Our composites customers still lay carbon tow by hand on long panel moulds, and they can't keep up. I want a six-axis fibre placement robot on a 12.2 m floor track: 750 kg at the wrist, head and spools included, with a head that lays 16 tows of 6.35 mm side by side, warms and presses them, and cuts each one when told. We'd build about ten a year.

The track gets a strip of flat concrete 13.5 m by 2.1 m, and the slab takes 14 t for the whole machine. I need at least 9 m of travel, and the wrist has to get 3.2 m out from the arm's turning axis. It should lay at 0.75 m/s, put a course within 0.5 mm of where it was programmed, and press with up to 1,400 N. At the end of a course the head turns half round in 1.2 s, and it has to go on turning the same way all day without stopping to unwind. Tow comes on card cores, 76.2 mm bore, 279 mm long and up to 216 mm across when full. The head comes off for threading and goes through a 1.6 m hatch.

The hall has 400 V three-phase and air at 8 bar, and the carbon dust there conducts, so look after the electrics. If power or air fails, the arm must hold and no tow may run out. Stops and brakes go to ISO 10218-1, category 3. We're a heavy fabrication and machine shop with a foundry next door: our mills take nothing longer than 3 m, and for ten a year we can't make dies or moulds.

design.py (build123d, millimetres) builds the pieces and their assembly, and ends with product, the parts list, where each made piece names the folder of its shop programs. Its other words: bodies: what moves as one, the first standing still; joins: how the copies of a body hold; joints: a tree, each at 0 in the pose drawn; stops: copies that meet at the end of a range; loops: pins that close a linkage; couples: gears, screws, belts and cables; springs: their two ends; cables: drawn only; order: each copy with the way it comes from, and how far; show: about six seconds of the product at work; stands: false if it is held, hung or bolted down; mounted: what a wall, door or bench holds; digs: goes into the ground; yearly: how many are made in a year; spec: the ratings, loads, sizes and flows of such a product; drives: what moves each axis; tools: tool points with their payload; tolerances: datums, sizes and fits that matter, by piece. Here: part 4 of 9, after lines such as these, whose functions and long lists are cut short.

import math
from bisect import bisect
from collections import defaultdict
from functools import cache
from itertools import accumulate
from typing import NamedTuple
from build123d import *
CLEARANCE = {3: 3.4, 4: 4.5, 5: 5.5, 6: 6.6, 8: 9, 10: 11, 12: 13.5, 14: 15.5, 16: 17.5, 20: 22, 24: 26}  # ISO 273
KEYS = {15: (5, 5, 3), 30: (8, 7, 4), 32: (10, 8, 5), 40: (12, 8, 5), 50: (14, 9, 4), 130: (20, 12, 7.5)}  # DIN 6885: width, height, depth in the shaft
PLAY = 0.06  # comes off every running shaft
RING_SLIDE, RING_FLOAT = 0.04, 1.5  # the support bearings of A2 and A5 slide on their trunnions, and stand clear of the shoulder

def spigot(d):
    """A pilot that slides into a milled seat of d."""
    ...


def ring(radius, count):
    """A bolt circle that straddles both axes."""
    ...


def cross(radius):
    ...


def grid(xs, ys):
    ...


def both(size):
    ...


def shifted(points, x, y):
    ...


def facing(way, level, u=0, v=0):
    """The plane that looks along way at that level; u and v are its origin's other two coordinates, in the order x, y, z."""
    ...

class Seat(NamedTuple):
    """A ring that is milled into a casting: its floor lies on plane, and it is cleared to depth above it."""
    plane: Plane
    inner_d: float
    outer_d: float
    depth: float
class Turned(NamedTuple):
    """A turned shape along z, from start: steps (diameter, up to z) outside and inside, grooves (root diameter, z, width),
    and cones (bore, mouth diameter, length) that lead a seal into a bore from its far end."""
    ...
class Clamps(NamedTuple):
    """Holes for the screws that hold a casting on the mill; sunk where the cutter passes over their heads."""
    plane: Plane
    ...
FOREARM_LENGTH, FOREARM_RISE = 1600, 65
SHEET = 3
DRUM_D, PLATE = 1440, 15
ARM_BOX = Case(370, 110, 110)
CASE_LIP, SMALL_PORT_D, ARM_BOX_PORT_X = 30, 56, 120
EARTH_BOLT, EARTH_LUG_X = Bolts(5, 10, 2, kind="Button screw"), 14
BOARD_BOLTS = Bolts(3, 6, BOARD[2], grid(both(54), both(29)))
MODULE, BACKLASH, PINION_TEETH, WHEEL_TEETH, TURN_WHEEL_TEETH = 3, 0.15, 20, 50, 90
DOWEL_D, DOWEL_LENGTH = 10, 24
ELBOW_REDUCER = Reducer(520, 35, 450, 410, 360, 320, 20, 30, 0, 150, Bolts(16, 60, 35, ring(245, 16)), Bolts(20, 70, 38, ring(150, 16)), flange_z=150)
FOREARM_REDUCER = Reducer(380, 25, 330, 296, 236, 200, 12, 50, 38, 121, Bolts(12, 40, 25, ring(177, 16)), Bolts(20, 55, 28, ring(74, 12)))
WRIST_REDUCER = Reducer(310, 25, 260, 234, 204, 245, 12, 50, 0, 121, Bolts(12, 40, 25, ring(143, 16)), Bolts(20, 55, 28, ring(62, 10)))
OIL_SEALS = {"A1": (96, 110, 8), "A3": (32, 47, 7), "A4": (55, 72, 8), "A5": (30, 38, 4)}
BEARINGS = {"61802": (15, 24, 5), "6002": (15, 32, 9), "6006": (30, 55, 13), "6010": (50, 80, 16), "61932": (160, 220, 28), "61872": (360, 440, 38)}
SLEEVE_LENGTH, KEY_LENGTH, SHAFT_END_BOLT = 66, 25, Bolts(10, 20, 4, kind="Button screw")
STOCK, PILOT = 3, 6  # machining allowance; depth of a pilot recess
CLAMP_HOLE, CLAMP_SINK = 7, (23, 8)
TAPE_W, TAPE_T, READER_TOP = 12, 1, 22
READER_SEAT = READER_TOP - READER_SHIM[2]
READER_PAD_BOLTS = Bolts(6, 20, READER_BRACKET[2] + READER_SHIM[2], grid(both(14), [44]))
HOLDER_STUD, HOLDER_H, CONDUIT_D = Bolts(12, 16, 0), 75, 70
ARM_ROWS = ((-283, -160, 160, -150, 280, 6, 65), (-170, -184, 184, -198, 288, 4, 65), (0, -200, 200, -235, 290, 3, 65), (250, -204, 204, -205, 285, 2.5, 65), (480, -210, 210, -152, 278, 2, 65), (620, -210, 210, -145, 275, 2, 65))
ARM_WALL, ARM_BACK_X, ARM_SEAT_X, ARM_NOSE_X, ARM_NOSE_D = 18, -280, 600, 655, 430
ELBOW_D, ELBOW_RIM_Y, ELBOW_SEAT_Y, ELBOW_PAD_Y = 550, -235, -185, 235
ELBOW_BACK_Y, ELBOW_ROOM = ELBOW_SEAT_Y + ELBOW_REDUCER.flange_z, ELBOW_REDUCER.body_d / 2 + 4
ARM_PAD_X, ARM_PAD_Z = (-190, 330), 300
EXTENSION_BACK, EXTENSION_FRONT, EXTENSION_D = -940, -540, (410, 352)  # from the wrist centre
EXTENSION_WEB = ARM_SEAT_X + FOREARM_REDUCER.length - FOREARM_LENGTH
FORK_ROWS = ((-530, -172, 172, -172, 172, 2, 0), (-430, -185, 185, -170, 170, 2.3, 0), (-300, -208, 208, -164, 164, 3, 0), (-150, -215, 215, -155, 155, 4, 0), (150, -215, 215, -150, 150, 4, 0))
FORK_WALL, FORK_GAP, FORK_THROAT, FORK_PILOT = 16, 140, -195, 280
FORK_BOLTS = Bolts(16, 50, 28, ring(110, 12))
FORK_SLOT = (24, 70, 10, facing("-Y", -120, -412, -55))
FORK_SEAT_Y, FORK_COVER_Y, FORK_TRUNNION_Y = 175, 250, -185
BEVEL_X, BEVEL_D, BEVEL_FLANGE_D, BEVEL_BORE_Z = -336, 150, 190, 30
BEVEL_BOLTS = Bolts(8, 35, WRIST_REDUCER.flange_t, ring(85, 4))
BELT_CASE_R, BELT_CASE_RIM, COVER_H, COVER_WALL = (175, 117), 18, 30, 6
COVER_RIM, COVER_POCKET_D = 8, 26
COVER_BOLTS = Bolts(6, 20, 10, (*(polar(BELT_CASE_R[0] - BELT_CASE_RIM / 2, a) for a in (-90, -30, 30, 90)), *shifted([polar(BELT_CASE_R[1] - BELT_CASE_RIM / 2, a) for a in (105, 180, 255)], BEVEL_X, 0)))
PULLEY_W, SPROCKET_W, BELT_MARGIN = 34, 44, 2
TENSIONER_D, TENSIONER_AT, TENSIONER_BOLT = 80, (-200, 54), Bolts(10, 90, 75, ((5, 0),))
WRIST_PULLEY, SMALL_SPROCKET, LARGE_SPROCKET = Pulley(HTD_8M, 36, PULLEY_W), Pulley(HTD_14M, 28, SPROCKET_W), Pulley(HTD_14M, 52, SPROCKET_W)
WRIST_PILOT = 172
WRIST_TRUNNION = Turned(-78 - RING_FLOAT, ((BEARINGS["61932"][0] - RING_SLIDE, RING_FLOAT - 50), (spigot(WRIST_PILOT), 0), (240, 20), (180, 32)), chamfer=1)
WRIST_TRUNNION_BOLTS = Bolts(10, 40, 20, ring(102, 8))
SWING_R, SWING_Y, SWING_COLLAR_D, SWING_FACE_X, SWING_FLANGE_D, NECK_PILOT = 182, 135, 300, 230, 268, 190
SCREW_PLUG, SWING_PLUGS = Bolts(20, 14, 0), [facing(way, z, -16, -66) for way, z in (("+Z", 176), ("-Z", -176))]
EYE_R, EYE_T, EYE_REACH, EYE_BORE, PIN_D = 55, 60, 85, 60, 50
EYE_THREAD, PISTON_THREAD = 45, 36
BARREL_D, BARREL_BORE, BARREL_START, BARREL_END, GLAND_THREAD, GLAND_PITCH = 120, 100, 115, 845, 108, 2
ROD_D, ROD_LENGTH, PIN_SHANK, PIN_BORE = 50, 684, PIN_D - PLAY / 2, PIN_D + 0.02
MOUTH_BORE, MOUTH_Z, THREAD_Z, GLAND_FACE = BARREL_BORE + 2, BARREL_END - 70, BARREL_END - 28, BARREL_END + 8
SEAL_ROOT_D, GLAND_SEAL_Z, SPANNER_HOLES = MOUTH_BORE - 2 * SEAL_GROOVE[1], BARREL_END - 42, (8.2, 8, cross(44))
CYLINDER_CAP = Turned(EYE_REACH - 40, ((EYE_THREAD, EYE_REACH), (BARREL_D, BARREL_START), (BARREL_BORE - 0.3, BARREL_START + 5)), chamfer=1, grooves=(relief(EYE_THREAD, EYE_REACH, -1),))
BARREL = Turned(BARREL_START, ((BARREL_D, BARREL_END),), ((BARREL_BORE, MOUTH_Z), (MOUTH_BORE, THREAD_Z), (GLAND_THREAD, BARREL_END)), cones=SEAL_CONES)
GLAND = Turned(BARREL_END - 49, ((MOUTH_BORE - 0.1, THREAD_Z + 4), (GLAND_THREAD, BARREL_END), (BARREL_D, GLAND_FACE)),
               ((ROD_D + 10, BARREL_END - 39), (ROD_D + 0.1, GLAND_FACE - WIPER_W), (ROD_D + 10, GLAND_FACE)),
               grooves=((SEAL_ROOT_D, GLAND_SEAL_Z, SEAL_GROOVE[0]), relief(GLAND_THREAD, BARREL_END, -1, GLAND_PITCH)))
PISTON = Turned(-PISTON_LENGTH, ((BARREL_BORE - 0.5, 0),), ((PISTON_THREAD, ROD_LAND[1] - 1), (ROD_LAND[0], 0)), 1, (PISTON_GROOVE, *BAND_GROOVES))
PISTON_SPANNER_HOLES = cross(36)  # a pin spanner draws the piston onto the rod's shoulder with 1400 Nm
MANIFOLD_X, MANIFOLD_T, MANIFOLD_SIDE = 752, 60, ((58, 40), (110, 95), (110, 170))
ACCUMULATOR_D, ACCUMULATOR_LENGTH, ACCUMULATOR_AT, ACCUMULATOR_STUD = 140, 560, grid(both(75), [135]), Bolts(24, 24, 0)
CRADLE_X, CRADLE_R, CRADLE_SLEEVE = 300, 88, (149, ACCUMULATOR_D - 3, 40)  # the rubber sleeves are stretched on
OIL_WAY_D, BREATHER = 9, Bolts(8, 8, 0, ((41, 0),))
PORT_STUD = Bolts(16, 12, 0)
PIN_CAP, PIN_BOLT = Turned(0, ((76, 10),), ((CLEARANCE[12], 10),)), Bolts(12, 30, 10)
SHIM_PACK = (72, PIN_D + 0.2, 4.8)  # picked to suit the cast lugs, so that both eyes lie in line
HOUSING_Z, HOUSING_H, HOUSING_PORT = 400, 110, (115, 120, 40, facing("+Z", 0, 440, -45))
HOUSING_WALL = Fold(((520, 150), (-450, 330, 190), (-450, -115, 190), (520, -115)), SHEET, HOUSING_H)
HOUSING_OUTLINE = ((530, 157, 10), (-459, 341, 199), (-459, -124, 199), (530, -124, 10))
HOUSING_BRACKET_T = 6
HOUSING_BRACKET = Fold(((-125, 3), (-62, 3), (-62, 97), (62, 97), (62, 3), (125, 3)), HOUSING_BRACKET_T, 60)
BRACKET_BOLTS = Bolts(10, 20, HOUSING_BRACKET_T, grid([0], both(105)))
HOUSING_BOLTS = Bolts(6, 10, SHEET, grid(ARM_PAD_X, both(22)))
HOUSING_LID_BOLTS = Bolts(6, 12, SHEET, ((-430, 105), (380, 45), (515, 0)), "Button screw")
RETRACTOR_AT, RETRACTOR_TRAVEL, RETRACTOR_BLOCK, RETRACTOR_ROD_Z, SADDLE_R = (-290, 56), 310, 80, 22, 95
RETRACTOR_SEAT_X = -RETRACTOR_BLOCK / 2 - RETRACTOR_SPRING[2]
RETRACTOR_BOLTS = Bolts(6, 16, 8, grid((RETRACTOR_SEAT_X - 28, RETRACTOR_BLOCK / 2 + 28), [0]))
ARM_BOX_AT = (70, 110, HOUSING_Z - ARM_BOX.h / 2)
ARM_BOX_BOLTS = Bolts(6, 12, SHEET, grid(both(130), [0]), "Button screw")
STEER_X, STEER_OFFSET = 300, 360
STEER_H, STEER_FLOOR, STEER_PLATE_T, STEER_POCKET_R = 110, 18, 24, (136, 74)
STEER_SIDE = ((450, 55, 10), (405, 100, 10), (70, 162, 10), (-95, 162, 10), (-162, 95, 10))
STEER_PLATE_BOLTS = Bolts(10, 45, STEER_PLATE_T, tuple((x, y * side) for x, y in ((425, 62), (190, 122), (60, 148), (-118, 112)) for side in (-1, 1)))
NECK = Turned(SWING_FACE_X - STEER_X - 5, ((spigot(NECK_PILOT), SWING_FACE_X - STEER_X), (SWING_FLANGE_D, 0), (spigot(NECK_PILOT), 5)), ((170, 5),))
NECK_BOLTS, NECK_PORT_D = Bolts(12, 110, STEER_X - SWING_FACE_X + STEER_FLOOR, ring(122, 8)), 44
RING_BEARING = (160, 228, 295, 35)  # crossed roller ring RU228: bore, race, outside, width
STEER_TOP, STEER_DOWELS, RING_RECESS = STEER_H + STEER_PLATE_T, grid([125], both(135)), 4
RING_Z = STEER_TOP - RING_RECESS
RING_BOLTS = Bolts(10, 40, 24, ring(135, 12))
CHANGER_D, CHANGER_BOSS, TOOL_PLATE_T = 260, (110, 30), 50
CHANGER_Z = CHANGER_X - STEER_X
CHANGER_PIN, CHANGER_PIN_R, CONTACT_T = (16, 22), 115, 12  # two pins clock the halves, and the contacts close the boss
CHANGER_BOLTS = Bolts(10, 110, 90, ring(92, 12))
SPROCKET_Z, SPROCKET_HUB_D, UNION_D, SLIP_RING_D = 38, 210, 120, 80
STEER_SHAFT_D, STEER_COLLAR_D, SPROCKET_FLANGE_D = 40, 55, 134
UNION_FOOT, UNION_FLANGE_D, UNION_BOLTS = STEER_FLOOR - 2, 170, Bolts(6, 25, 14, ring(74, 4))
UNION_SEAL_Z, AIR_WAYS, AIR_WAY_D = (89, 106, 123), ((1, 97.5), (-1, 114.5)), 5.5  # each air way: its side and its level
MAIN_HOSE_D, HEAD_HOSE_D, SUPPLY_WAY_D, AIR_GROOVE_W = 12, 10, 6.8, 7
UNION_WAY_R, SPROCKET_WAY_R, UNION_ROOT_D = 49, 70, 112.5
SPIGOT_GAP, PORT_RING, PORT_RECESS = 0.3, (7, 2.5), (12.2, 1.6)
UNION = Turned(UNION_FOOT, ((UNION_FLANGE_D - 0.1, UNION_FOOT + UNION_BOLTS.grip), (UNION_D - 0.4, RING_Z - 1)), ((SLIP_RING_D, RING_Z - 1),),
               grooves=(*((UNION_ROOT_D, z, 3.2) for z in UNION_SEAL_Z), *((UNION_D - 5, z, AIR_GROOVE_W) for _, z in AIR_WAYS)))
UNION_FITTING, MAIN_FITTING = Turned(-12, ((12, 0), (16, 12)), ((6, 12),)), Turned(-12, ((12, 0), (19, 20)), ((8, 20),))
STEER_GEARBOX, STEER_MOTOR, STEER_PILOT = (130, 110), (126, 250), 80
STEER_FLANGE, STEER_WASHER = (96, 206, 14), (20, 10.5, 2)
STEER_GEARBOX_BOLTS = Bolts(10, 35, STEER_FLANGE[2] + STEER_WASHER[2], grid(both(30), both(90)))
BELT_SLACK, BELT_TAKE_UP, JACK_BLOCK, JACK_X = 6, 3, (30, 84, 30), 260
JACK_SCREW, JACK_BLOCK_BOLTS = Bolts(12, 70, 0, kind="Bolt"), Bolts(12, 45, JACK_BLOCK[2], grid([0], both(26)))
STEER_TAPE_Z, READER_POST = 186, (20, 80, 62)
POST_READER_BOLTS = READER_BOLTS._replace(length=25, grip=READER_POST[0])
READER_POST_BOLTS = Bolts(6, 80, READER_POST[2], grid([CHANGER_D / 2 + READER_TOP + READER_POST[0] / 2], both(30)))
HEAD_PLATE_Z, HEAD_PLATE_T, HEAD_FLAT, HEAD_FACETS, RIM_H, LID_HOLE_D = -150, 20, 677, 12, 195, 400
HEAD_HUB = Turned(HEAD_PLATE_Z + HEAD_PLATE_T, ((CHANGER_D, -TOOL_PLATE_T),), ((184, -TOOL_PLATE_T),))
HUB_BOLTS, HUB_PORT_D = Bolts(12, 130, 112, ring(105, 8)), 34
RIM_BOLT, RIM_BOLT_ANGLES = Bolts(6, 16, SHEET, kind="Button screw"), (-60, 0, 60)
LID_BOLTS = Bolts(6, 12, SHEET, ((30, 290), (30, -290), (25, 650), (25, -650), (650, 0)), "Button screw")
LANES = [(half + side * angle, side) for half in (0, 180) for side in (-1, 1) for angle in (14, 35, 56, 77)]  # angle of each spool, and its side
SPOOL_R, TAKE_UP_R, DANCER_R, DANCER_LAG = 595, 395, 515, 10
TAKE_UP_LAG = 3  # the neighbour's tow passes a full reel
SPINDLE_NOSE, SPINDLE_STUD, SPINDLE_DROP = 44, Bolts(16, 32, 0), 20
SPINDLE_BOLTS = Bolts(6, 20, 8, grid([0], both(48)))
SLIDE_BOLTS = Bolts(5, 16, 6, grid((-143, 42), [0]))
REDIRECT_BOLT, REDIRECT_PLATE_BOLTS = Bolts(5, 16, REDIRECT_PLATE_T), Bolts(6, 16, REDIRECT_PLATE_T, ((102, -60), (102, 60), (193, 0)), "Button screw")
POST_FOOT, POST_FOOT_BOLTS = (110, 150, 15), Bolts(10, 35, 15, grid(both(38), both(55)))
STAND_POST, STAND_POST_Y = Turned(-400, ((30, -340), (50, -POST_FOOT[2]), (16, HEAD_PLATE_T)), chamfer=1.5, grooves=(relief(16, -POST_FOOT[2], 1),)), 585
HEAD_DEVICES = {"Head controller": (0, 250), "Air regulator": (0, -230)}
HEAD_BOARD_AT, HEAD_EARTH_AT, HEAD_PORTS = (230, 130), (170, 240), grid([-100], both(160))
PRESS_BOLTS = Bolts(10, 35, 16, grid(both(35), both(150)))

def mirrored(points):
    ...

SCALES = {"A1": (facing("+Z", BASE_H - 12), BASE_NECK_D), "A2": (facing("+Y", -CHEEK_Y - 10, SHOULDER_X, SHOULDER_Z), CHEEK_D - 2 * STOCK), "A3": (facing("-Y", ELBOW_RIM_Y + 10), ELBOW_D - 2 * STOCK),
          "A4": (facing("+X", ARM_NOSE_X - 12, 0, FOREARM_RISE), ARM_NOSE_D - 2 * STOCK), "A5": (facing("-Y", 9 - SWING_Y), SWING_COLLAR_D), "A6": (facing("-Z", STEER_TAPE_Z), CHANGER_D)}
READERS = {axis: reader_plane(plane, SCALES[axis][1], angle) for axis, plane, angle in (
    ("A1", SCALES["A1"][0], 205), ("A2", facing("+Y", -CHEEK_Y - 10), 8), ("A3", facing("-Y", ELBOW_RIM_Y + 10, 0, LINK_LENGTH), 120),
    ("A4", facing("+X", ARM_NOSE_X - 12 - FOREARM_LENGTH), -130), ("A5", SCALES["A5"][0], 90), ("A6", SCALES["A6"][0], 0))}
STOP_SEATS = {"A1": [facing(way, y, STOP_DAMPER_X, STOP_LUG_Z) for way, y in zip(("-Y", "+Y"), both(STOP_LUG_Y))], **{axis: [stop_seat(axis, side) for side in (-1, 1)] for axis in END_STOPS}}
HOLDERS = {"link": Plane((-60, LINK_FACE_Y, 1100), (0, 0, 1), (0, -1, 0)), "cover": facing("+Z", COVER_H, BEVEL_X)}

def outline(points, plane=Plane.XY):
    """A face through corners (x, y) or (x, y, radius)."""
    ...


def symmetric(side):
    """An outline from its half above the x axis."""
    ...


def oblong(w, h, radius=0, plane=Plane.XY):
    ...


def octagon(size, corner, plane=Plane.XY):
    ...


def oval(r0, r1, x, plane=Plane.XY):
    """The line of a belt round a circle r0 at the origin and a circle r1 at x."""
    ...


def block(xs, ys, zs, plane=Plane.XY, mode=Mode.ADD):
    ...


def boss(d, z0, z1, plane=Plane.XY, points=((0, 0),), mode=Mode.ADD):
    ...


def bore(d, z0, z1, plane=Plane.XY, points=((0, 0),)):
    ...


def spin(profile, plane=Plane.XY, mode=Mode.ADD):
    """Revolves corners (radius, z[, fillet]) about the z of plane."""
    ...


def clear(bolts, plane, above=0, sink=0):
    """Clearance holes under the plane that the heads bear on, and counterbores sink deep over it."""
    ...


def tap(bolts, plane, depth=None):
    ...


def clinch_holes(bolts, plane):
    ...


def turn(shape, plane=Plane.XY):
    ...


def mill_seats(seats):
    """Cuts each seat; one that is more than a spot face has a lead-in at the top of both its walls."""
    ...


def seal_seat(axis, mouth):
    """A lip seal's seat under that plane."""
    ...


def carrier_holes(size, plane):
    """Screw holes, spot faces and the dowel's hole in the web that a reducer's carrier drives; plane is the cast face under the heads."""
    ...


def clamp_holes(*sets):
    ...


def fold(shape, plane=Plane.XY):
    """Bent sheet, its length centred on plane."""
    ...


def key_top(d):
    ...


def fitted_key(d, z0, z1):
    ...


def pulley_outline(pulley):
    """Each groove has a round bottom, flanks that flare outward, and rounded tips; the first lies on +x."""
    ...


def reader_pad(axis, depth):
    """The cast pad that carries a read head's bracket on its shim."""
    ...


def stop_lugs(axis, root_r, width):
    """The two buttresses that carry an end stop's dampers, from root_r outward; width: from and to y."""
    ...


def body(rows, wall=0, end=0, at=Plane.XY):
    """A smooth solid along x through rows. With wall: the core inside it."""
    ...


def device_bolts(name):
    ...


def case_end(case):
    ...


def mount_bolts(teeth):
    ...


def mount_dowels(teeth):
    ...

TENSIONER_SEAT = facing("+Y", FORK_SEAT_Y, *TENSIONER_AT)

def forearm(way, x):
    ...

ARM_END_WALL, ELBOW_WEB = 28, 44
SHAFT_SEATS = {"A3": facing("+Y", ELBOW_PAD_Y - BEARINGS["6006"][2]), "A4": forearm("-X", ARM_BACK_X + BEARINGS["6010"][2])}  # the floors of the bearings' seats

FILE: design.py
ARM_SEATS = {"-Y": [Seat(facing("-Y", ELBOW_SEAT_Y), ELBOW_REDUCER.body_d, ELBOW_REDUCER.flange_d, PILOT), Seat(facing("-Y", ELBOW_RIM_Y + 20), SCALES["A3"][1], ELBOW_D + 40, 20)],
             "+Y": [Seat(SHAFT_SEATS["A3"], 0, *BEARINGS["6006"][1:]), seal_seat("A3", SHAFT_SEATS["A3"])],
             "+X": [Seat(forearm("+X", ARM_SEAT_X), 190, FOREARM_REDUCER.flange_d, PILOT), Seat(forearm("+X", ARM_NOSE_X - 26), SCALES["A4"][1], ARM_NOSE_D + 40, 26)],
             "-X": [Seat(SHAFT_SEATS["A4"], 0, *BEARINGS["6010"][1:]), seal_seat("A4", SHAFT_SEATS["A4"])]}
ARM_FACES = {"+Y": (facing("+Y", ELBOW_PAD_Y), 440, 280), "-X": (Plane((ARM_BACK_X, 0, FOREARM_RISE), (0, 0, 1), (-1, 0, 0)), 450, 340)}  # the motor mounts' faces
ARM_SIDE_CLAMPS = Clamps(ARM_FACES["+Y"][0], grid(both(60), both(172)), 30)
ARM_BACK_CLAMPS = Clamps(ARM_FACES["-X"][0], cross(78), 45, sunk=True)
EXPANDER, EXPANDER_DEPTH = (CLAMP_HOLE, 0, 7.5), 23  # plugs shut these holes, which lie in the gear room


@cache
def arm_casting():
    radius, nose, seal = ELBOW_D / 2, ARM_NOSE_D / 2, OIL_SEALS["A3"][1] / 2 - STOCK
    with BuildPart() as core:
        add(body(ARM_ROWS, ARM_WALL))
        block((ARM_BACK_X + ARM_END_WALL, ARM_SEAT_X - ARM_END_WALL), both(400), both(400), mode=Mode.INTERSECT)
        bore(ELBOW_D - 10, ELBOW_RIM_Y, ELBOW_SEAT_Y + ELBOW_WEB + 1, facing("+Y", 0))
    with BuildPart() as arm:
        add(body(ARM_ROWS))
        spin([(0, ELBOW_RIM_Y), (radius, ELBOW_RIM_Y), (radius, ELBOW_PAD_Y - 8, 22), (0, ELBOW_PAD_Y - 8)], facing("+Y", 0))
        extrude(oblong(430, 270, 45, facing("+Y", ELBOW_PAD_Y + STOCK)), -20)
        spin([(0, 570), (nose - 16, 570), (nose, 595, 20), (nose, ARM_NOSE_X), (0, ARM_NOSE_X)], forearm("+X", 0))
        for x in ARM_PAD_X:
            boss(50, -110, 0, facing("+Z", ARM_PAD_Z, x), BRACKET_BOLTS.points)
        stop_lugs("A3", radius - 18, (-211, -135))
        add(core.part, mode=Mode.SUBTRACT)
        spin([(0, ELBOW_RIM_Y), (263, ELBOW_RIM_Y), (262, ELBOW_SEAT_Y - PILOT), (ELBOW_ROOM, ELBOW_SEAT_Y - PILOT), (ELBOW_ROOM, ELBOW_SEAT_Y + ELBOW_WEB), (250, ELBOW_SEAT_Y + ELBOW_WEB, 6),
              (250, ELBOW_PAD_Y - 30, 15), (seal, ELBOW_PAD_Y - 30), (seal, ELBOW_PAD_Y + STOCK), (0, ELBOW_PAD_Y + STOCK)], facing("+Y", 0), Mode.SUBTRACT)
        spin([(0, 560), (100, 560), (100, ARM_SEAT_X + PILOT), (196, ARM_SEAT_X + PILOT, 4), (197, ARM_NOSE_X), (0, ARM_NOSE_X)], forearm("+X", 0), Mode.SUBTRACT)
        bore(OIL_SEALS["A4"][1] - 2 * STOCK, -40, STOCK, forearm("-X", ARM_BACK_X))
    return arm.part


def make_arm_housing():
    with BuildPart() as arm:
        add(arm_casting())
        for plane, w, h in ARM_FACES.values():
            extrude(oblong(w, h, 0, plane), STOCK + 1, mode=Mode.SUBTRACT)
            tap(mount_bolts(WHEEL_TEETH), plane, 30)
            bore(DOWEL_D - 0.01, -DOWEL_LENGTH / 2, 0, plane, mount_dowels(WHEEL_TEETH))
        mill_seats(sum(ARM_SEATS.values(), []))
        tap(ELBOW_REDUCER.case_bolts, facing("-Y", ELBOW_SEAT_Y))
        tap(FOREARM_REDUCER.case_bolts, forearm("+X", ARM_SEAT_X), ARM_END_WALL)
        for x in ARM_PAD_X:
            tap(BRACKET_BOLTS, facing("+Z", ARM_PAD_Z, x))
        for seat in STOP_SEATS["A3"]:
            tap(HOLDER_STUD, seat)
        clamp_holes(ARM_SIDE_CLAMPS, ARM_BACK_CLAMPS)
    return arm.part


# ---------------------------------------------------------------- wrist

EXTENSION_BOLT_X = EXTENSION_WEB + FOREARM_REDUCER.carrier_bolts.grip
EXTENSION_SEATS = {"-X": [Seat(facing("-X", EXTENSION_WEB), 80, FOREARM_REDUCER.carrier_d, PILOT)],
                   "+X": [Seat(facing("+X", EXTENSION_FRONT), 170, EXTENSION_D[1] + 10, STOCK), Seat(facing("+X", EXTENSION_FRONT - PILOT), spigot(FORK_PILOT), EXTENSION_D[1] + 10, PILOT)]}
EXTENSION_FLANGE, EXTENSION_CLAMPS = 32, Clamps(facing("+X", EXTENSION_FRONT - PILOT), cross(153), EXTENSION_FRONT - EXTENSION_BACK, sunk=True)


@cache
def extension_casting():
    back, front = EXTENSION_D[0] / 2, EXTENSION_D[1] / 2
    with BuildPart() as tube:
        spin([(back - 16, EXTENSION_BACK), (back, EXTENSION_BACK), (back, EXTENSION_BACK + 85, 300), (front, EXTENSION_FRONT - 50, 300), (front, EXTENSION_FRONT + STOCK), (95, EXTENSION_FRONT + STOCK),
              (95, EXTENSION_FRONT - EXTENSION_FLANGE), (front - 16, EXTENSION_FRONT - EXTENSION_FLANGE, 12), (back - 17, EXTENSION_BOLT_X, 12), (45, EXTENSION_BOLT_X),
              (45, EXTENSION_WEB - PILOT), (back - 16, EXTENSION_WEB - PILOT, 12)], facing("+X", 0))
        reader_pad("A4", 40)
    return tube.part


def make_arm_extension():
    with BuildPart() as tube:
        add(extension_casting())
        mill_seats(sum(EXTENSION_SEATS.values(), []))
        carrier_holes(FOREARM_REDUCER, facing("+X", EXTENSION_BOLT_X))
        tap(FORK_BOLTS, facing("+X", EXTENSION_FRONT), EXTENSION_FLANGE)
        tap(READER_PAD_BOLTS, READERS["A4"].offset(READER_SEAT))
        clamp_holes(EXTENSION_CLAMPS)
    return tube.part


FORK_WEB = FORK_SEAT_Y - FORK_GAP
FORK_SEATS = {"-X": [Seat(facing("-X", EXTENSION_FRONT - PILOT + 1), 170, EXTENSION_D[1] + 10, STOCK), Seat(facing("-X", EXTENSION_FRONT), 170, FORK_PILOT, PILOT - 1)],
              "+Y": [Seat(facing("+Y", FORK_SEAT_Y), 240, WRIST_REDUCER.flange_d + 2, STOCK), Seat(facing("+Y", FORK_GAP - 1), 216, WRIST_REDUCER.body_d, FORK_WEB + 1),
                     Seat(facing("+Y", FORK_SEAT_Y, BEVEL_X), 130, BEVEL_FLANGE_D + 2, STOCK), Seat(facing("+Y", FORK_GAP - 1, BEVEL_X), 106, BEVEL_D, FORK_WEB + 1), Seat(TENSIONER_SEAT, 0, 60, STOCK)],
              "-Y": [Seat(facing("-Y", FORK_TRUNNION_Y), 150, 242, STOCK), Seat(facing("-Y", 1 - FORK_GAP), 128, WRIST_PILOT, 1 - FORK_GAP - FORK_TRUNNION_Y)]}
FORK_COVER_FACE = facing("+Y", FORK_COVER_Y, (BELT_CASE_R[0] - BELT_CASE_R[1] + BEVEL_X) / 2), sum(BELT_CASE_R) - BEVEL_X + 4, 2 * BELT_CASE_R[0] + 4
FORK_END_CLAMPS = Clamps(facing("-X", EXTENSION_FRONT), cross(112), FORK_BOLTS.grip, sunk=True)
FORK_SIDE_CLAMPS = Clamps(facing("-Y", FORK_TRUNNION_Y), cross(102), -FORK_GAP - FORK_TRUNNION_Y, sunk=True)


@cache
def fork_casting():
    large, small = BELT_CASE_R
    root = EXTENSION_FRONT - PILOT + 1 - STOCK
    with BuildPart() as core:
        add(body(FORK_ROWS[:-1], FORK_WALL))
        split(bisect_by=facing("+X", EXTENSION_FRONT + FORK_BOLTS.grip))
    with BuildPart() as fork:
        add(body(FORK_ROWS, end=FORK_ROWS[-1][0]))
        spin([(0, root), (EXTENSION_D[1] / 2, root), (EXTENSION_D[1] / 2, root + 22, 2), (0, root + 22)], facing("+X", 0))
        add(core.part, mode=Mode.SUBTRACT)
        extrude(oval(large, small, BEVEL_X, facing("+Y", FORK_GAP)), FORK_COVER_Y + STOCK - FORK_GAP)
        extrude(outline([(FORK_THROAT, -FORK_GAP, 40), (300, -FORK_GAP), (300, FORK_GAP), (FORK_THROAT, FORK_GAP, 40)], facing("+Z", -200)), 400, mode=Mode.SUBTRACT)
        extrude(oval(large - BELT_CASE_RIM, small - BELT_CASE_RIM, BEVEL_X, facing("+Y", FORK_SEAT_Y + STOCK)), 100, mode=Mode.SUBTRACT)
        reader_pad("A5", 46)
        extrude(oblong(90, 100, 20, facing("+X", large + 3, (FORK_GAP + FORK_COVER_Y) / 2)), -BELT_CASE_RIM)  # stands on this pad on the mill
        bore(176, root, root + 60, facing("+X", 0))
        extrude(oblong(*FORK_SLOT), 90, mode=Mode.SUBTRACT)
        bore(WRIST_REDUCER.body_d - 2 * STOCK, 100, 200, facing("+Y", 0))
        bore(BEVEL_D - 2 * STOCK, 100, 200, facing("+Y", 0, BEVEL_X))
        spin([(0, 100), (WRIST_PILOT / 2 - STOCK, 100), (WRIST_PILOT / 2 - STOCK, STOCK - FORK_TRUNNION_Y), (123, STOCK - FORK_TRUNNION_Y), (124, 230), (0, 230)], facing("-Y", 0), Mode.SUBTRACT)
    return fork.part


def make_wrist_fork():
    with BuildPart() as fork:
        add(fork_casting())
        plane, w, h = FORK_COVER_FACE
        extrude(oblong(w, h, 0, plane), STOCK + 1, mode=Mode.SUBTRACT)
        mill_seats(sum(FORK_SEATS.values(), []))
        clear(FORK_BOLTS, facing("+X", EXTENSION_FRONT + FORK_BOLTS.grip))
        tap(WRIST_REDUCER.case_bolts, facing("+Y", FORK_SEAT_Y))
        tap(BEVEL_BOLTS, facing("+Y", FORK_SEAT_Y, BEVEL_X))
        tap(TENSIONER_BOLT, TENSIONER_SEAT)
        tap(COVER_BOLTS, facing("+Y", FORK_COVER_Y))
        tap(WRIST_TRUNNION_BOLTS, facing("-Y", FORK_TRUNNION_Y))
        tap(READER_PAD_BOLTS, READERS["A5"].offset(READER_SEAT))
        clamp_holes(FORK_END_CLAMPS, FORK_SIDE_CLAMPS)
    return fork.part


@cache
def cover_casting():
    large, small = BELT_CASE_R
    with BuildPart() as cover:
        extrude(oval(large, small, BEVEL_X, facing("+Z", -STOCK)), COVER_H + STOCK)
        fillet(cover.edges().group_by(Axis.Z)[-1], 18)
        with BuildPart(mode=Mode.SUBTRACT) as room:
            extrude(oval(large - COVER_RIM, small - COVER_RIM, BEVEL_X, facing("+Z", -STOCK)), COVER_H - COVER_WALL + STOCK)
            fillet(room.edges().group_by(Axis.Z)[-1], 18 - COVER_WALL)
            bore(COVER_POCKET_D + 2 * COVER_WALL, -STOCK, COVER_H, points=COVER_BOLTS.points)
        bore(COVER_POCKET_D, COVER_BOLTS.grip, COVER_H, points=COVER_BOLTS.points)  # the screws lie in pockets of the rounded edge
        spin([(0, -18), (12, -18), (15, -COVER_WALL, 3), (22, -COVER_WALL), (22, 0), (0, 0)], HOLDERS["cover"])
    return cover.part


def make_belt_cover():
    with BuildPart() as cover:
        add(cover_casting())
        split(bisect_by=Plane.XY)
        clear(COVER_BOLTS, facing("+Z", COVER_BOLTS.grip))
        tap(HOLDER_STUD, HOLDERS["cover"], COVER_H)
    return cover.part


def make_wrist_trunnion():
    with BuildPart() as trunnion:
        turn(WRIST_TRUNNION)
        clear(WRIST_TRUNNION_BOLTS, facing("+Z", WRIST_TRUNNION_BOLTS.grip))
    return trunnion.part

SWING_WEB_Y = FORK_SEAT_Y + WRIST_REDUCER.flange_t - WRIST_REDUCER.length
SWING_BOLT_Y, SWING_BEARING_Y = SWING_WEB_Y - WRIST_REDUCER.carrier_bolts.grip, BEARINGS["61932"][2] - SWING_Y
SWING_FLANGE_T = 30
SWING_SEATS = {"+Y": [Seat(facing("+Y", SWING_WEB_Y), 30, WRIST_REDUCER.carrier_d, PILOT)],
               "-Y": [Seat(facing("-Y", SWING_BEARING_Y), 176, BEARINGS["61932"][1], BEARINGS["61932"][2]), Seat(facing("-Y", 20 - SWING_Y), SWING_COLLAR_D, SWING_COLLAR_D + 44, 20)],
               "+X": [Seat(facing("+X", SWING_FACE_X), 160, SWING_FLANGE_D + 10, STOCK), Seat(facing("+X", SWING_FACE_X - PILOT), 146, NECK_PILOT, PILOT)]}
SWING_WEB_CLAMPS = Clamps(facing("+Y", SWING_WEB_Y), cross(34), SWING_WEB_Y - SWING_BOLT_Y, sunk=True)
SWING_BACK_CLAMPS = Clamps(facing("-X", -SWING_R), grid(both(18), both(30)), 30)


@cache
def swing_casting():
    collar, seat = SWING_COLLAR_D / 2 + STOCK, BEARINGS["61932"][1] / 2 - STOCK
    with BuildPart() as swing:
        spin([(0, -SWING_Y), (collar, -SWING_Y), (collar, 23 - SWING_Y), (SWING_R + 10, 0, 250), (collar, SWING_Y, 10), (0, SWING_Y)], facing("+Y", 0))
        spin([(0, 60), (108, 60), (108, SWING_FACE_X - SWING_FLANGE_T, 6), (SWING_FLANGE_D / 2, SWING_FACE_X - SWING_FLANGE_T, 5), (SWING_FLANGE_D / 2, SWING_FACE_X + STOCK), (0, SWING_FACE_X + STOCK)], facing("+X", 0))
        extrude(oblong(90, 100, 20, SWING_BACK_CLAMPS.plane), -25)  # stands on this pad on the mill
        for plug_seat in SWING_PLUGS:
            boss(44, -24, 0, plug_seat)
            bore(44, 0, 20, plug_seat)
        spin([(0, -SWING_Y), (seat, -SWING_Y), (seat, SWING_BEARING_Y - STOCK), (102, SWING_BEARING_Y - STOCK), (102, SWING_BEARING_Y + 12), (140, SWING_BEARING_Y + 12, 8), (147, SWING_BOLT_Y, 8), (20, SWING_BOLT_Y),
              (20, SWING_WEB_Y + PILOT), (158, SWING_WEB_Y + PILOT, 8), (166, 10, 80), (WRIST_REDUCER.body_d / 2 + 6, SWING_Y), (0, SWING_Y)], facing("+Y", 0), Mode.SUBTRACT)
        bore(170, 130, SWING_FACE_X + STOCK, facing("+X", 0))
    return swing.part


def make_swing_housing():
    with BuildPart() as swing:
        add(swing_casting())
        mill_seats(sum(SWING_SEATS.values(), []))
        carrier_holes(WRIST_REDUCER, facing("-Y", SWING_BOLT_Y))
        tap(NECK_BOLTS, facing("+X", SWING_FACE_X), SWING_FLANGE_T)
        for seat in SWING_PLUGS:
            tap(SCREW_PLUG, seat, 40)
        clamp_holes(SWING_WEB_CLAMPS, SWING_BACK_CLAMPS)
    return swing.part


# ---------------------------------------------------------------- counterbalance
# Oil on the rod side pulls against 9 l of nitrogen: at rest 120 bar with the link upright, 184 bar and 40 kNm with it level, 207 bar at its limit.
# A full stroke at speed heats the gas to 292 bar. The safety valve opens at 330, and the vessels bear 350.

def eye_outline():
    return outline(symmetric(((EYE_REACH, 35, 5), (25, EYE_R, 30), (-EYE_R, EYE_R, EYE_R - 1))))


EYE_SEAT = Seat(Plane.XY, 0, EYE_BORE, EYE_T)


def make_cylinder_eye():
    with BuildPart() as eye:
        extrude(eye_outline(), EYE_T)
        mill_seats([EYE_SEAT])
        bore(EYE_THREAD, 0, EYE_REACH, facing("+X", 0, 0, EYE_T / 2))
    return eye.part


OIL_PORT_Z = MANIFOLD_X + MANIFOLD_T / 2


def make_barrel():
    with BuildPart() as barrel:
        turn(BARREL)
        bore(OIL_WAY_D, 0, BARREL_D, facing("+Y", 0, 0, OIL_PORT_Z))
    return barrel.part


def make_gland():
    d, depth, points = SPANNER_HOLES
    with BuildPart() as gland:
        turn(GLAND)
        bore(d, GLAND_FACE - depth, GLAND_FACE, points=points)
    return gland.part


def make_piston():
    d, depth, _ = SPANNER_HOLES
    with BuildPart() as piston:
        turn(PISTON)
        bore(d, PISTON.start, PISTON.start + depth, points=PISTON_SPANNER_HOLES)
    return piston.part


def make_cylinder_cap():
    with BuildPart() as cap:
        turn(CYLINDER_CAP)
        bore(AIR_WAY_D, EYE_REACH, BARREL_END, points=BREATHER.points)
        tap(BREATHER, facing("-Z", EYE_REACH))
    return cap.part


def make_cradle():
    (x, y), _ = ACCUMULATOR_AT
    with BuildPart() as cradle:
        extrude(oval(CRADLE_R, CRADLE_R, -2 * x, facing("+Z", 0, x, y)), PLATE)
        bore(BARREL_D, 0, PLATE)
        bore(CRADLE_SLEEVE[0], 0, PLATE, points=ACCUMULATOR_AT)
        block(both(-x), (y - 35, y + 35), (0, PLATE), mode=Mode.SUBTRACT)
    return cradle.part


def manifold_outline():
    with BuildSketch(mode=Mode.PRIVATE) as sketch:
        add(outline([(side * x, y, 6) for side in (1, -1) for x, y in MANIFOLD_SIDE[::side]]))
        Circle(BARREL_D / 2, mode=Mode.SUBTRACT)
    return sketch.sketch.face()


GAUGE_PORT, VALVE_PORT = (facing(way, x, ACCUMULATOR_AT[0][1], MANIFOLD_T / 2) for way, x in zip(("+X", "-X"), both(-MANIFOLD_SIDE[-1][0])))


def make_manifold():
    with BuildPart() as manifold:
        extrude(manifold_outline(), MANIFOLD_T)
        bore(ACCUMULATOR_STUD.d, 0, MANIFOLD_T / 2 + OIL_WAY_D, points=ACCUMULATOR_AT)
        bore(OIL_WAY_D, 0, ACCUMULATOR_AT[0][1], facing("+Y", 0, 0, MANIFOLD_T / 2))
        bore(13.5, ACCUMULATOR_AT[0][0] - MANIFOLD_SIDE[-1][0], 0, GAUGE_PORT)
        bore(OIL_WAY_D, ACCUMULATOR_AT[1][0] - MANIFOLD_SIDE[-1][0], 0, VALVE_PORT)
        for port in (GAUGE_PORT, VALVE_PORT):
            tap(PORT_STUD, port)
    return manifold.part


def make_accumulator():
    radius = ACCUMULATOR_D / 2
    with BuildPart() as vessel:
        spin([(5, -ACCUMULATOR_STUD.length), (12, -ACCUMULATOR_STUD.length), (12, 0), (24, 0), (24, 14), (radius, 14, 30), (radius, ACCUMULATOR_LENGTH, 40), (16, ACCUMULATOR_LENGTH), (16, ACCUMULATOR_LENGTH + 25),
              (0, ACCUMULATOR_LENGTH + 25), (0, ACCUMULATOR_LENGTH - 25), (radius - 12, ACCUMULATOR_LENGTH - 25), (radius - 12, 40), (5, 40)])
    return vessel.part


def pin_shape(half):
    return Turned(-half - 10, ((PIN_CAP.outside[0][0], -half), (PIN_SHANK, half + math.ceil(SHIM_PACK[2]))), chamfer=1)


def make_pin(half):
    with BuildPart() as pin:
        turn(pin_shape(half))
        tap(PIN_BOLT, facing("+Z", pin_shape(half).outside[-1][1]))
    return pin.part


# ---------------------------------------------------------------- cable housing

def make_housing_bracket():
    with BuildPart() as bracket:
        fold(HOUSING_BRACKET, Plane.YZ)
        clear(BRACKET_BOLTS, facing("+Z", HOUSING_BRACKET_T))
        tap(HOUSING_BOLTS, facing("+Z", HOUSING_Z - ARM_PAD_Z, -ARM_PAD_X[0]))
    return bracket.part


RETRACTOR_SEAT = Plane((*RETRACTOR_AT, SHEET), (-1, 0, 0), (0, 0, 1))


def make_housing_floor():
    top = facing("+Z", SHEET)
    with BuildPart() as floor:
        extrude(outline(HOUSING_OUTLINE), SHEET)
        extrude(oblong(*HOUSING_PORT), SHEET, mode=Mode.SUBTRACT)
        clear(HOUSING_BOLTS, top)
        clinch_holes(HOUSING_LID_BOLTS, top)
        clinch_holes(RETRACTOR_BOLTS, RETRACTOR_SEAT)
        clear(ARM_BOX_BOLTS, facing("+Z", SHEET, ARM_BOX_AT[0], ARM_BOX_AT[1] + (ARM_BOX.depth - SHEET) / 2))
    return floor.part


def make_housing_wall():
    with BuildPart() as wall:
        fold(HOUSING_WALL)
    return wall.part


def make_housing_lid():
    with BuildPart() as lid:
        extrude(outline(HOUSING_OUTLINE), SHEET)
        clear(HOUSING_LID_BOLTS, facing("+Z", SHEET))
    return lid.part


def make_retractor_rail():
    (first, _), (last, _) = RETRACTOR_BOLTS.points
    rod, half = facing("+X", 0, 0, RETRACTOR_ROD_Z), RETRACTOR_BLOCK / 2
    with BuildPart() as rail:
        block((first - 10, last + 10), both(20), (0, RETRACTOR_BOLTS.grip))
        for x in (RETRACTOR_SEAT_X - 15, half):
            block((x, x + 15), both(20), (0, RETRACTOR_ROD_Z + 11))
        boss(12, RETRACTOR_SEAT_X, half, rod)
        boss(19, RETRACTOR_SEAT_X, -half - RETRACTOR_TRAVEL, rod)
        clear(RETRACTOR_BOLTS, facing("+Z", RETRACTOR_BOLTS.grip))
    return rail.part


def make_retractor_block():
    half, top = RETRACTOR_BLOCK / 2, HOUSING_H - 6
    with BuildPart() as piece:
        spin([(SADDLE_R - 8, 36), (SADDLE_R, 36), (SADDLE_R, top), (SADDLE_R - 8, top)], facing("+Z", 0, half + 4 - SADDLE_R))
        split(bisect_by=facing("+X", -half))
        block((-half, 12 - half), both(SADDLE_R - 6), (36, top))
        block(both(half), both(26), (1, top))
        block(both(half), both(20.05), (0, RETRACTOR_BOLTS.grip + 0.05), mode=Mode.SUBTRACT)
        bore(12 + PLAY, *both(half), facing("+X", 0, 0, RETRACTOR_ROD_Z))
    return piece.part


def make_arm_box_end():
    with BuildPart() as end:
        case_end(ARM_BOX)
        clinch_holes(ARM_BOX_BOLTS, facing("+Z", SHEET))
    return end.part


# ---------------------------------------------------------------- steering unit

NECK_PORT_Z = (SWING_FACE_X - STEER_X) / 2


def make_steering_neck():
    with BuildPart() as neck:
        turn(NECK)
        bore(NECK_PORT_D, *both(SWING_FLANGE_D), facing("+X", 0, 0, NECK_PORT_Z))
        clear(NECK_BOLTS, facing("+Z", STEER_FLOOR))
    return neck.part


NECK_SEAT, STEER_FLOOR_HOLE = Seat(facing("-Z", PILOT), 0, NECK_PILOT, PILOT), 78
UNION_SEAT, JACK_SEAT = Seat(facing("+Z", UNION_FOOT), 0, UNION_FLANGE_D, STEER_FLOOR - UNION_FOOT), facing("-Z", 0, JACK_X)
GEARBOX_SEAT, RING_SEAT = facing("-Z", 0, STEER_OFFSET), Seat(facing("+Z", RING_Z - STEER_H), 220, RING_BEARING[2] + 0.04, RING_RECESS)


def gearbox_slot(width, x, y=0):
    return oval(width / 2, width / 2, BELT_SLACK + BELT_TAKE_UP, facing("+Z", 0, x - BELT_SLACK, y))


def fitting_slot():
    return oblong(2 * UNION_WAY_R + 22, 22, 9)


def make_steering_housing():
    floor = facing("+Z", STEER_FLOOR)
    with BuildPart() as housing:
        extrude(outline(symmetric(STEER_SIDE)), STEER_H)
        extrude(oval(*STEER_POCKET_R, STEER_OFFSET, floor), STEER_H, mode=Mode.SUBTRACT)
        mill_seats([NECK_SEAT, UNION_SEAT])
        bore(STEER_FLOOR_HOLE, 0, STEER_FLOOR)
        for slot in (fitting_slot(), gearbox_slot(STEER_PILOT, STEER_OFFSET)):
            extrude(slot, STEER_FLOOR, mode=Mode.SUBTRACT)
        clear(NECK_BOLTS, floor)
        tap(JACK_BLOCK_BOLTS, JACK_SEAT, STEER_FLOOR)
        tap(UNION_BOLTS, floor, STEER_FLOOR)
        tap(STEER_PLATE_BOLTS, facing("+Z", STEER_H))
        tap(STEER_GEARBOX_BOLTS, GEARBOX_SEAT)
        bore(DOWEL_D - 0.02, STEER_H - DOWEL_LENGTH / 2 - 1, STEER_H, points=STEER_DOWELS)
    return housing.part


def make_jack_block():
    length, w, h = JACK_BLOCK
    with BuildPart() as piece:
        extrude(oblong(length, w, 4), h)
        clear(JACK_BLOCK_BOLTS, facing("+Z", h))
        tap(JACK_SCREW, facing("+X", length / 2, 0, h / 2), length)
    return piece.part


def make_steering_plate():
    top = facing("+Z", STEER_PLATE_T)
    with BuildPart() as plate:
        extrude(outline(symmetric(STEER_SIDE)), STEER_PLATE_T)
        bore(RING_BEARING[1] + 4, 0, STEER_PLATE_T)
        clear(STEER_PLATE_BOLTS, top)
        mill_seats([RING_SEAT])
        bore(DOWEL_D + 0.02, 0, STEER_PLATE_T, points=STEER_DOWELS)
        tap(RING_BOLTS, top, STEER_PLATE_T)
        tap(READER_POST_BOLTS, top, STEER_PLATE_T)
    return plate.part


def make_roller_ring(inner):
    small, race, large, width = RING_BEARING
    seat, race = (small if inner else large) / 2, race / 2 - 0.03 * inner
    with BuildPart() as piece:
        spin([(seat, 0), (race, 0), (race, width / 2 - 7), (race + 7, width / 2), (race, width / 2 + 7), (race, width), (seat, width)])
        if inner:
            clear(CHANGER_BOLTS, facing("+Z", width))
        else:
            clear(RING_BOLTS, facing("+Z", RING_BOLTS.grip), sink=width)
    return piece.part


SPROCKET_TOP, SPROCKET_END = SPROCKET_Z + SPROCKET_W, RING_Z + PILOT
SPROCKET_HUB = Turned(SPROCKET_Z, ((SPROCKET_HUB_D, RING_Z), (RING_BEARING[0] - RING_SLIDE, SPROCKET_END)), ((UNION_D, SPROCKET_END),), 1)
PORT_SEATS = [Seat(facing("+Z", SPROCKET_END - PORT_RECESS[1], x), 0, *PORT_RECESS) for x in both(SPROCKET_WAY_R)]


def air_way(side, level, radius):
    return facing("+X" if side > 0 else "-X", side * radius, 0, level)


def make_large_sprocket():
    with BuildPart() as sprocket:
        extrude(Pos(0, 0, SPROCKET_Z) * pulley_outline(LARGE_SPROCKET), SPROCKET_W, dir=(0, 0, 1))
        bore(RING_BEARING[0], SPROCKET_Z, SPROCKET_TOP)
        turn(SPROCKET_HUB)
        mill_seats(PORT_SEATS)
        tap(CHANGER_BOLTS, facing("+Z", RING_Z))
        for side, level in AIR_WAYS:
            bore(SUPPLY_WAY_D, level - 5, SPROCKET_END, points=[(side * SPROCKET_WAY_R, 0)])
            bore(SUPPLY_WAY_D, -UNION_D / 2, 0, air_way(side, level, SPROCKET_HUB_D / 2))
            bore(8, -12, 0, air_way(side, level, SPROCKET_HUB_D / 2))
    return sprocket.part


def make_air_union():
    with BuildPart() as union:
        turn(UNION)
        clear(UNION_BOLTS, facing("+Z", UNION_FOOT + UNION_BOLTS.grip))
        for side, level in AIR_WAYS:
            bore(10.2, UNION_FOOT, level + 5, points=[(side * UNION_WAY_R, 0)])
            bore(UNION_FITTING.outside[0][0], UNION_FOOT, UNION_FOOT + 2 - UNION_FITTING.start, points=[(side * UNION_WAY_R, 0)])
            bore(SUPPLY_WAY_D, UNION_WAY_R - UNION_D / 2, 0, air_way(side, level, UNION_D / 2))
    return union.part


def make_steering_gearbox():
    size, length = STEER_GEARBOX
    with BuildPart() as gearbox:
        extrude(octagon(size, 8), -length)
        boss(spigot(STEER_PILOT), 0, 10)
        extrude(oblong(*STEER_FLANGE[:2], 12), -STEER_FLANGE[2])
        bore(STEER_COLLAR_D + PLAY, -length, 10)
        for x, y in STEER_GEARBOX_BOLTS.points:
            extrude(gearbox_slot(CLEARANCE[STEER_GEARBOX_BOLTS.d], x + BELT_SLACK - BELT_TAKE_UP, y), -STEER_FLANGE[2], mode=Mode.SUBTRACT)
    return gearbox.part


STEER_MOTOR_END = -STEER_GEARBOX[1] - STEER_MOTOR[1]
STEER_SHAFT_END = facing("+Z", SPROCKET_TOP + SHEET - 1)


def make_steering_motor():
    size, length = STEER_MOTOR
    with BuildPart() as motor:
        extrude(octagon(size, 20, facing("+Z", STEER_MOTOR_END)), length)
        chamfer(motor.edges().group_by(Axis.Z)[0], 5)
        for angle, x in grid(range(0, 360, 90), range(-32, 33, 16)):  # cooling ribs
            block((x - 3, x + 3), (size / 2 - 5, size), (STEER_MOTOR_END + 30, STEER_MOTOR_END + length - 65), Plane(Rot(0, 0, angle)), Mode.SUBTRACT)
        boss(30, 0, size / 2 + 20, facing("+Y", 0, 0, STEER_MOTOR_END + length - 40))
        bore(72, STEER_MOTOR_END + 50, STEER_MOTOR_END + length)
    return motor.part


def make_steering_shaft():
    with BuildPart() as shaft:
        turn(Turned(STEER_MOTOR_END + 50.1, ((70, -STEER_GEARBOX[1] - 0.1), (STEER_COLLAR_D, SPROCKET_Z - SHEET), (STEER_SHAFT_D, STEER_SHAFT_END.origin.Z))))
        fitted_key(STEER_SHAFT_D, SPROCKET_Z - SHEET, SPROCKET_TOP + 1)
        tap(SHAFT_END_BOLT, STEER_SHAFT_END)
    return shaft.part


def make_sprocket_flange():
    with BuildPart() as flange:
        boss(SPROCKET_FLANGE_D, 0, SHEET)
        bore(STEER_SHAFT_D + 0.6, 0, SHEET)
        block((0, key_top(STEER_SHAFT_D) + 1), both(KEYS[STEER_SHAFT_D][0] / 2 + 0.15), (0, SHEET), mode=Mode.SUBTRACT)
    return flange.part


SLIP_RING_END = 200
POWER_STATOR = Turned(UNION_FOOT, ((spigot(SLIP_RING_D), 120),), ((60 + PLAY, 120),))
POWER_ROTOR = Turned(STEER_FLOOR + 6, ((60, SLIP_RING_END),), ((36, SLIP_RING_END),))
SIGNAL_ROTOR = Turned(STEER_FLOOR + 6, ((36, SLIP_RING_END),), ((24 + PLAY, SLIP_RING_END),))
MASTER_BORE, ROTOR_SLEEVE = 70, (71, 59, 25)  # a rubber sleeve turns the rotor, and leaves it to its own bearings
SIGNAL_STATOR = Turned(UNION_FOOT, ((60 + PLAY, STEER_FLOOR + 5), (24, 150)))


def make_changer_master():
    start, seat, end, (pin_d, pin_h) = SPROCKET_END + SPIGOT_GAP, RING_Z + RING_BEARING[3], CHANGER_Z + CHANGER_BOSS[1], CHANGER_PIN
    with BuildPart() as master:
        turn(Turned(start, ((RING_BEARING[0] - PLAY, seat), (220, seat + 12), (CHANGER_D, CHANGER_Z), (CHANGER_BOSS[0], end)), chamfer=1))
        spin([(0, start), (MASTER_BORE / 2 + 2, start), (MASTER_BORE / 2, start + 4), (MASTER_BORE / 2, end - CONTACT_T), (0, end - CONTACT_T)], mode=Mode.SUBTRACT)
        boss(6, end, end + 1, points=ring(22, 12))  # sprung contacts
        for y in both(CHANGER_PIN_R):
            spin([(0, 0), (pin_d / 2, 0), (pin_d / 2, pin_h - 8), (pin_d / 2 - 3, pin_h), (0, pin_h)], facing("+Z", CHANGER_Z, 0, y))
        clear(CHANGER_BOLTS, facing("+Z", RING_Z + CHANGER_BOLTS.grip), sink=20)
        bore(SUPPLY_WAY_D, SPROCKET_END, CHANGER_Z, points=grid(both(SPROCKET_WAY_R), [0]))
        # the lock's valve, and its branch from the 7 bar way
        extrude(oblong(50, 26, 3, facing("+X", CHANGER_D / 2 - 5, 0, CHANGER_Z - 20)), 22)
        bore(3, SPROCKET_WAY_R, CHANGER_D / 2 + 8, facing("+X", 0, 0, CHANGER_Z - 20))
    return master.part


HUB_BOLT_Z = HEAD_PLATE_Z + HEAD_PLATE_T + HUB_BOLTS.grip


def make_changer_tool():
    with BuildPart() as plate:
        turn(Turned(-TOOL_PLATE_T, ((CHANGER_D, 0),), chamfer=1))
        mill_seats([Seat(facing("+Z", -CHANGER_BOSS[1] - 1), 0, CHANGER_BOSS[0], CHANGER_BOSS[1] + 1)])
        mill_seats([Seat(facing("+Z", -CHANGER_PIN[1] - 2, x), 0, CHANGER_PIN[0] + 0.03, CHANGER_PIN[1] + 2) for x in both(CHANGER_PIN_R)])
        clear(HUB_BOLTS, facing("+Z", HUB_BOLT_Z), sink=20)
        bore(SUPPLY_WAY_D, -TOOL_PLATE_T, 0, points=grid([0], both(SPROCKET_WAY_R)))
    return plate.part


def make_reader_post():
    with BuildPart() as post:
        block((CHANGER_D / 2 + READER_TOP, CHANGER_D / 2 + READER_TOP + READER_POST[0]), both(READER_POST[1] / 2), (STEER_TOP, STEER_TOP + READER_POST[2]))
        clear(READER_POST_BOLTS, facing("+Z", STEER_TOP + READER_POST[2]))
        clear(POST_READER_BOLTS, READERS["A6"].offset(READER_TOP + READER_POST[0]))
    return post.part


# ---------------------------------------------------------------- head: creel

HEAD_TOP = facing("+Z", HEAD_PLATE_Z + HEAD_PLATE_T)
RIM_TOP = HEAD_PLATE_Z + RIM_H
RIM_PLANE = facing("+Z", HEAD_PLATE_Z + RIM_H / 2)


def lane_planes(radius, lag=0):
    """On the head plate's underside, x pointing outward."""
    return [Plane(Rot(0, 0, 90 + angle + side * lag) * Pos(radius, 0, HEAD_PLATE_Z)) for angle, side in LANES]


def facet(angle, radius, z):
    return Plane(Rot(0, 0, angle) * facing("+X", radius, 0, z).location)


def head_polygon(flat, plane=Plane.XY):
    return outline([(*corner, 2.5 * SHEET) for corner in ring(flat / math.cos(math.pi / HEAD_FACETS), HEAD_FACETS)], plane)


def make_head_hub():
    with BuildPart() as hub:
        turn(HEAD_HUB)
        bore(HUB_PORT_D, *both(CHANGER_D), facing("+Y", 0, 0, HEAD_HUB.start + 30))
        clear(HUB_BOLTS, facing("+Z", HUB_BOLT_Z))
    return hub.part


def make_head_plate():
    under = facing("+Z", HEAD_PLATE_Z)
    with BuildPart() as plate:
        extrude(head_polygon(HEAD_FLAT, under), HEAD_PLATE_T)
        boss(2 * HEAD_FLAT + 4, 0, HEAD_PLATE_T, under, mode=Mode.INTERSECT)
        bore(SMALL_PORT_D, 0, HEAD_PLATE_T, under, HEAD_PORTS)
        spindles, slides = lane_planes(SPOOL_R) + lane_planes(TAKE_UP_R, TAKE_UP_LAG), lane_planes(DANCER_R, DANCER_LAG)
        for d, planes, points in ((SPINDLE_NOSE + 0.5, spindles, [(0, 0)]), (SPINDLE_BOLTS.d, spindles, SPINDLE_BOLTS.points), (SLIDE_BOLTS.d, slides, SLIDE_BOLTS.points)):
            bore(d, 0, HEAD_PLATE_T, under, [tuple(plane.from_local_coords(point))[:2] for plane in planes for point in points])
        bore(STAND_POST.outside[-1][0], 0, HEAD_PLATE_T, under, grid([0], both(STAND_POST_Y)))
        bore(POST_FOOT_BOLTS.d, 0, HEAD_PLATE_T, under, [point for y in both(STAND_POST_Y) for point in shifted(POST_FOOT_BOLTS.points, 0, y)])
        for bolts in (HUB_BOLTS, PRESS_BOLTS, REDIRECT_PLATE_BOLTS._replace(points=mirrored(REDIRECT_PLATE_BOLTS.points)), LID_BOLTS._replace(points=[(y, x) for x, y in mirrored(LID_BOLTS.points)])):
            tap(bolts, HEAD_TOP, HEAD_PLATE_T)
        for name, at in HEAD_DEVICES.items():
            tap(device_bolts(name), facing("+Z", HEAD_TOP.origin.Z, *at))
        tap(BOARD_BOLTS, facing("+Z", HEAD_TOP.origin.Z, *HEAD_BOARD_AT))
        tap(EARTH_BOLT, facing("+Z", HEAD_TOP.origin.Z, *HEAD_EARTH_AT))
        for angle in (a + half for a in RIM_BOLT_ANGLES for half in (0, 180)):
            tap(RIM_BOLT, facet(angle, HEAD_FLAT, HEAD_PLATE_Z + HEAD_PLATE_T / 2))
    return plate.part
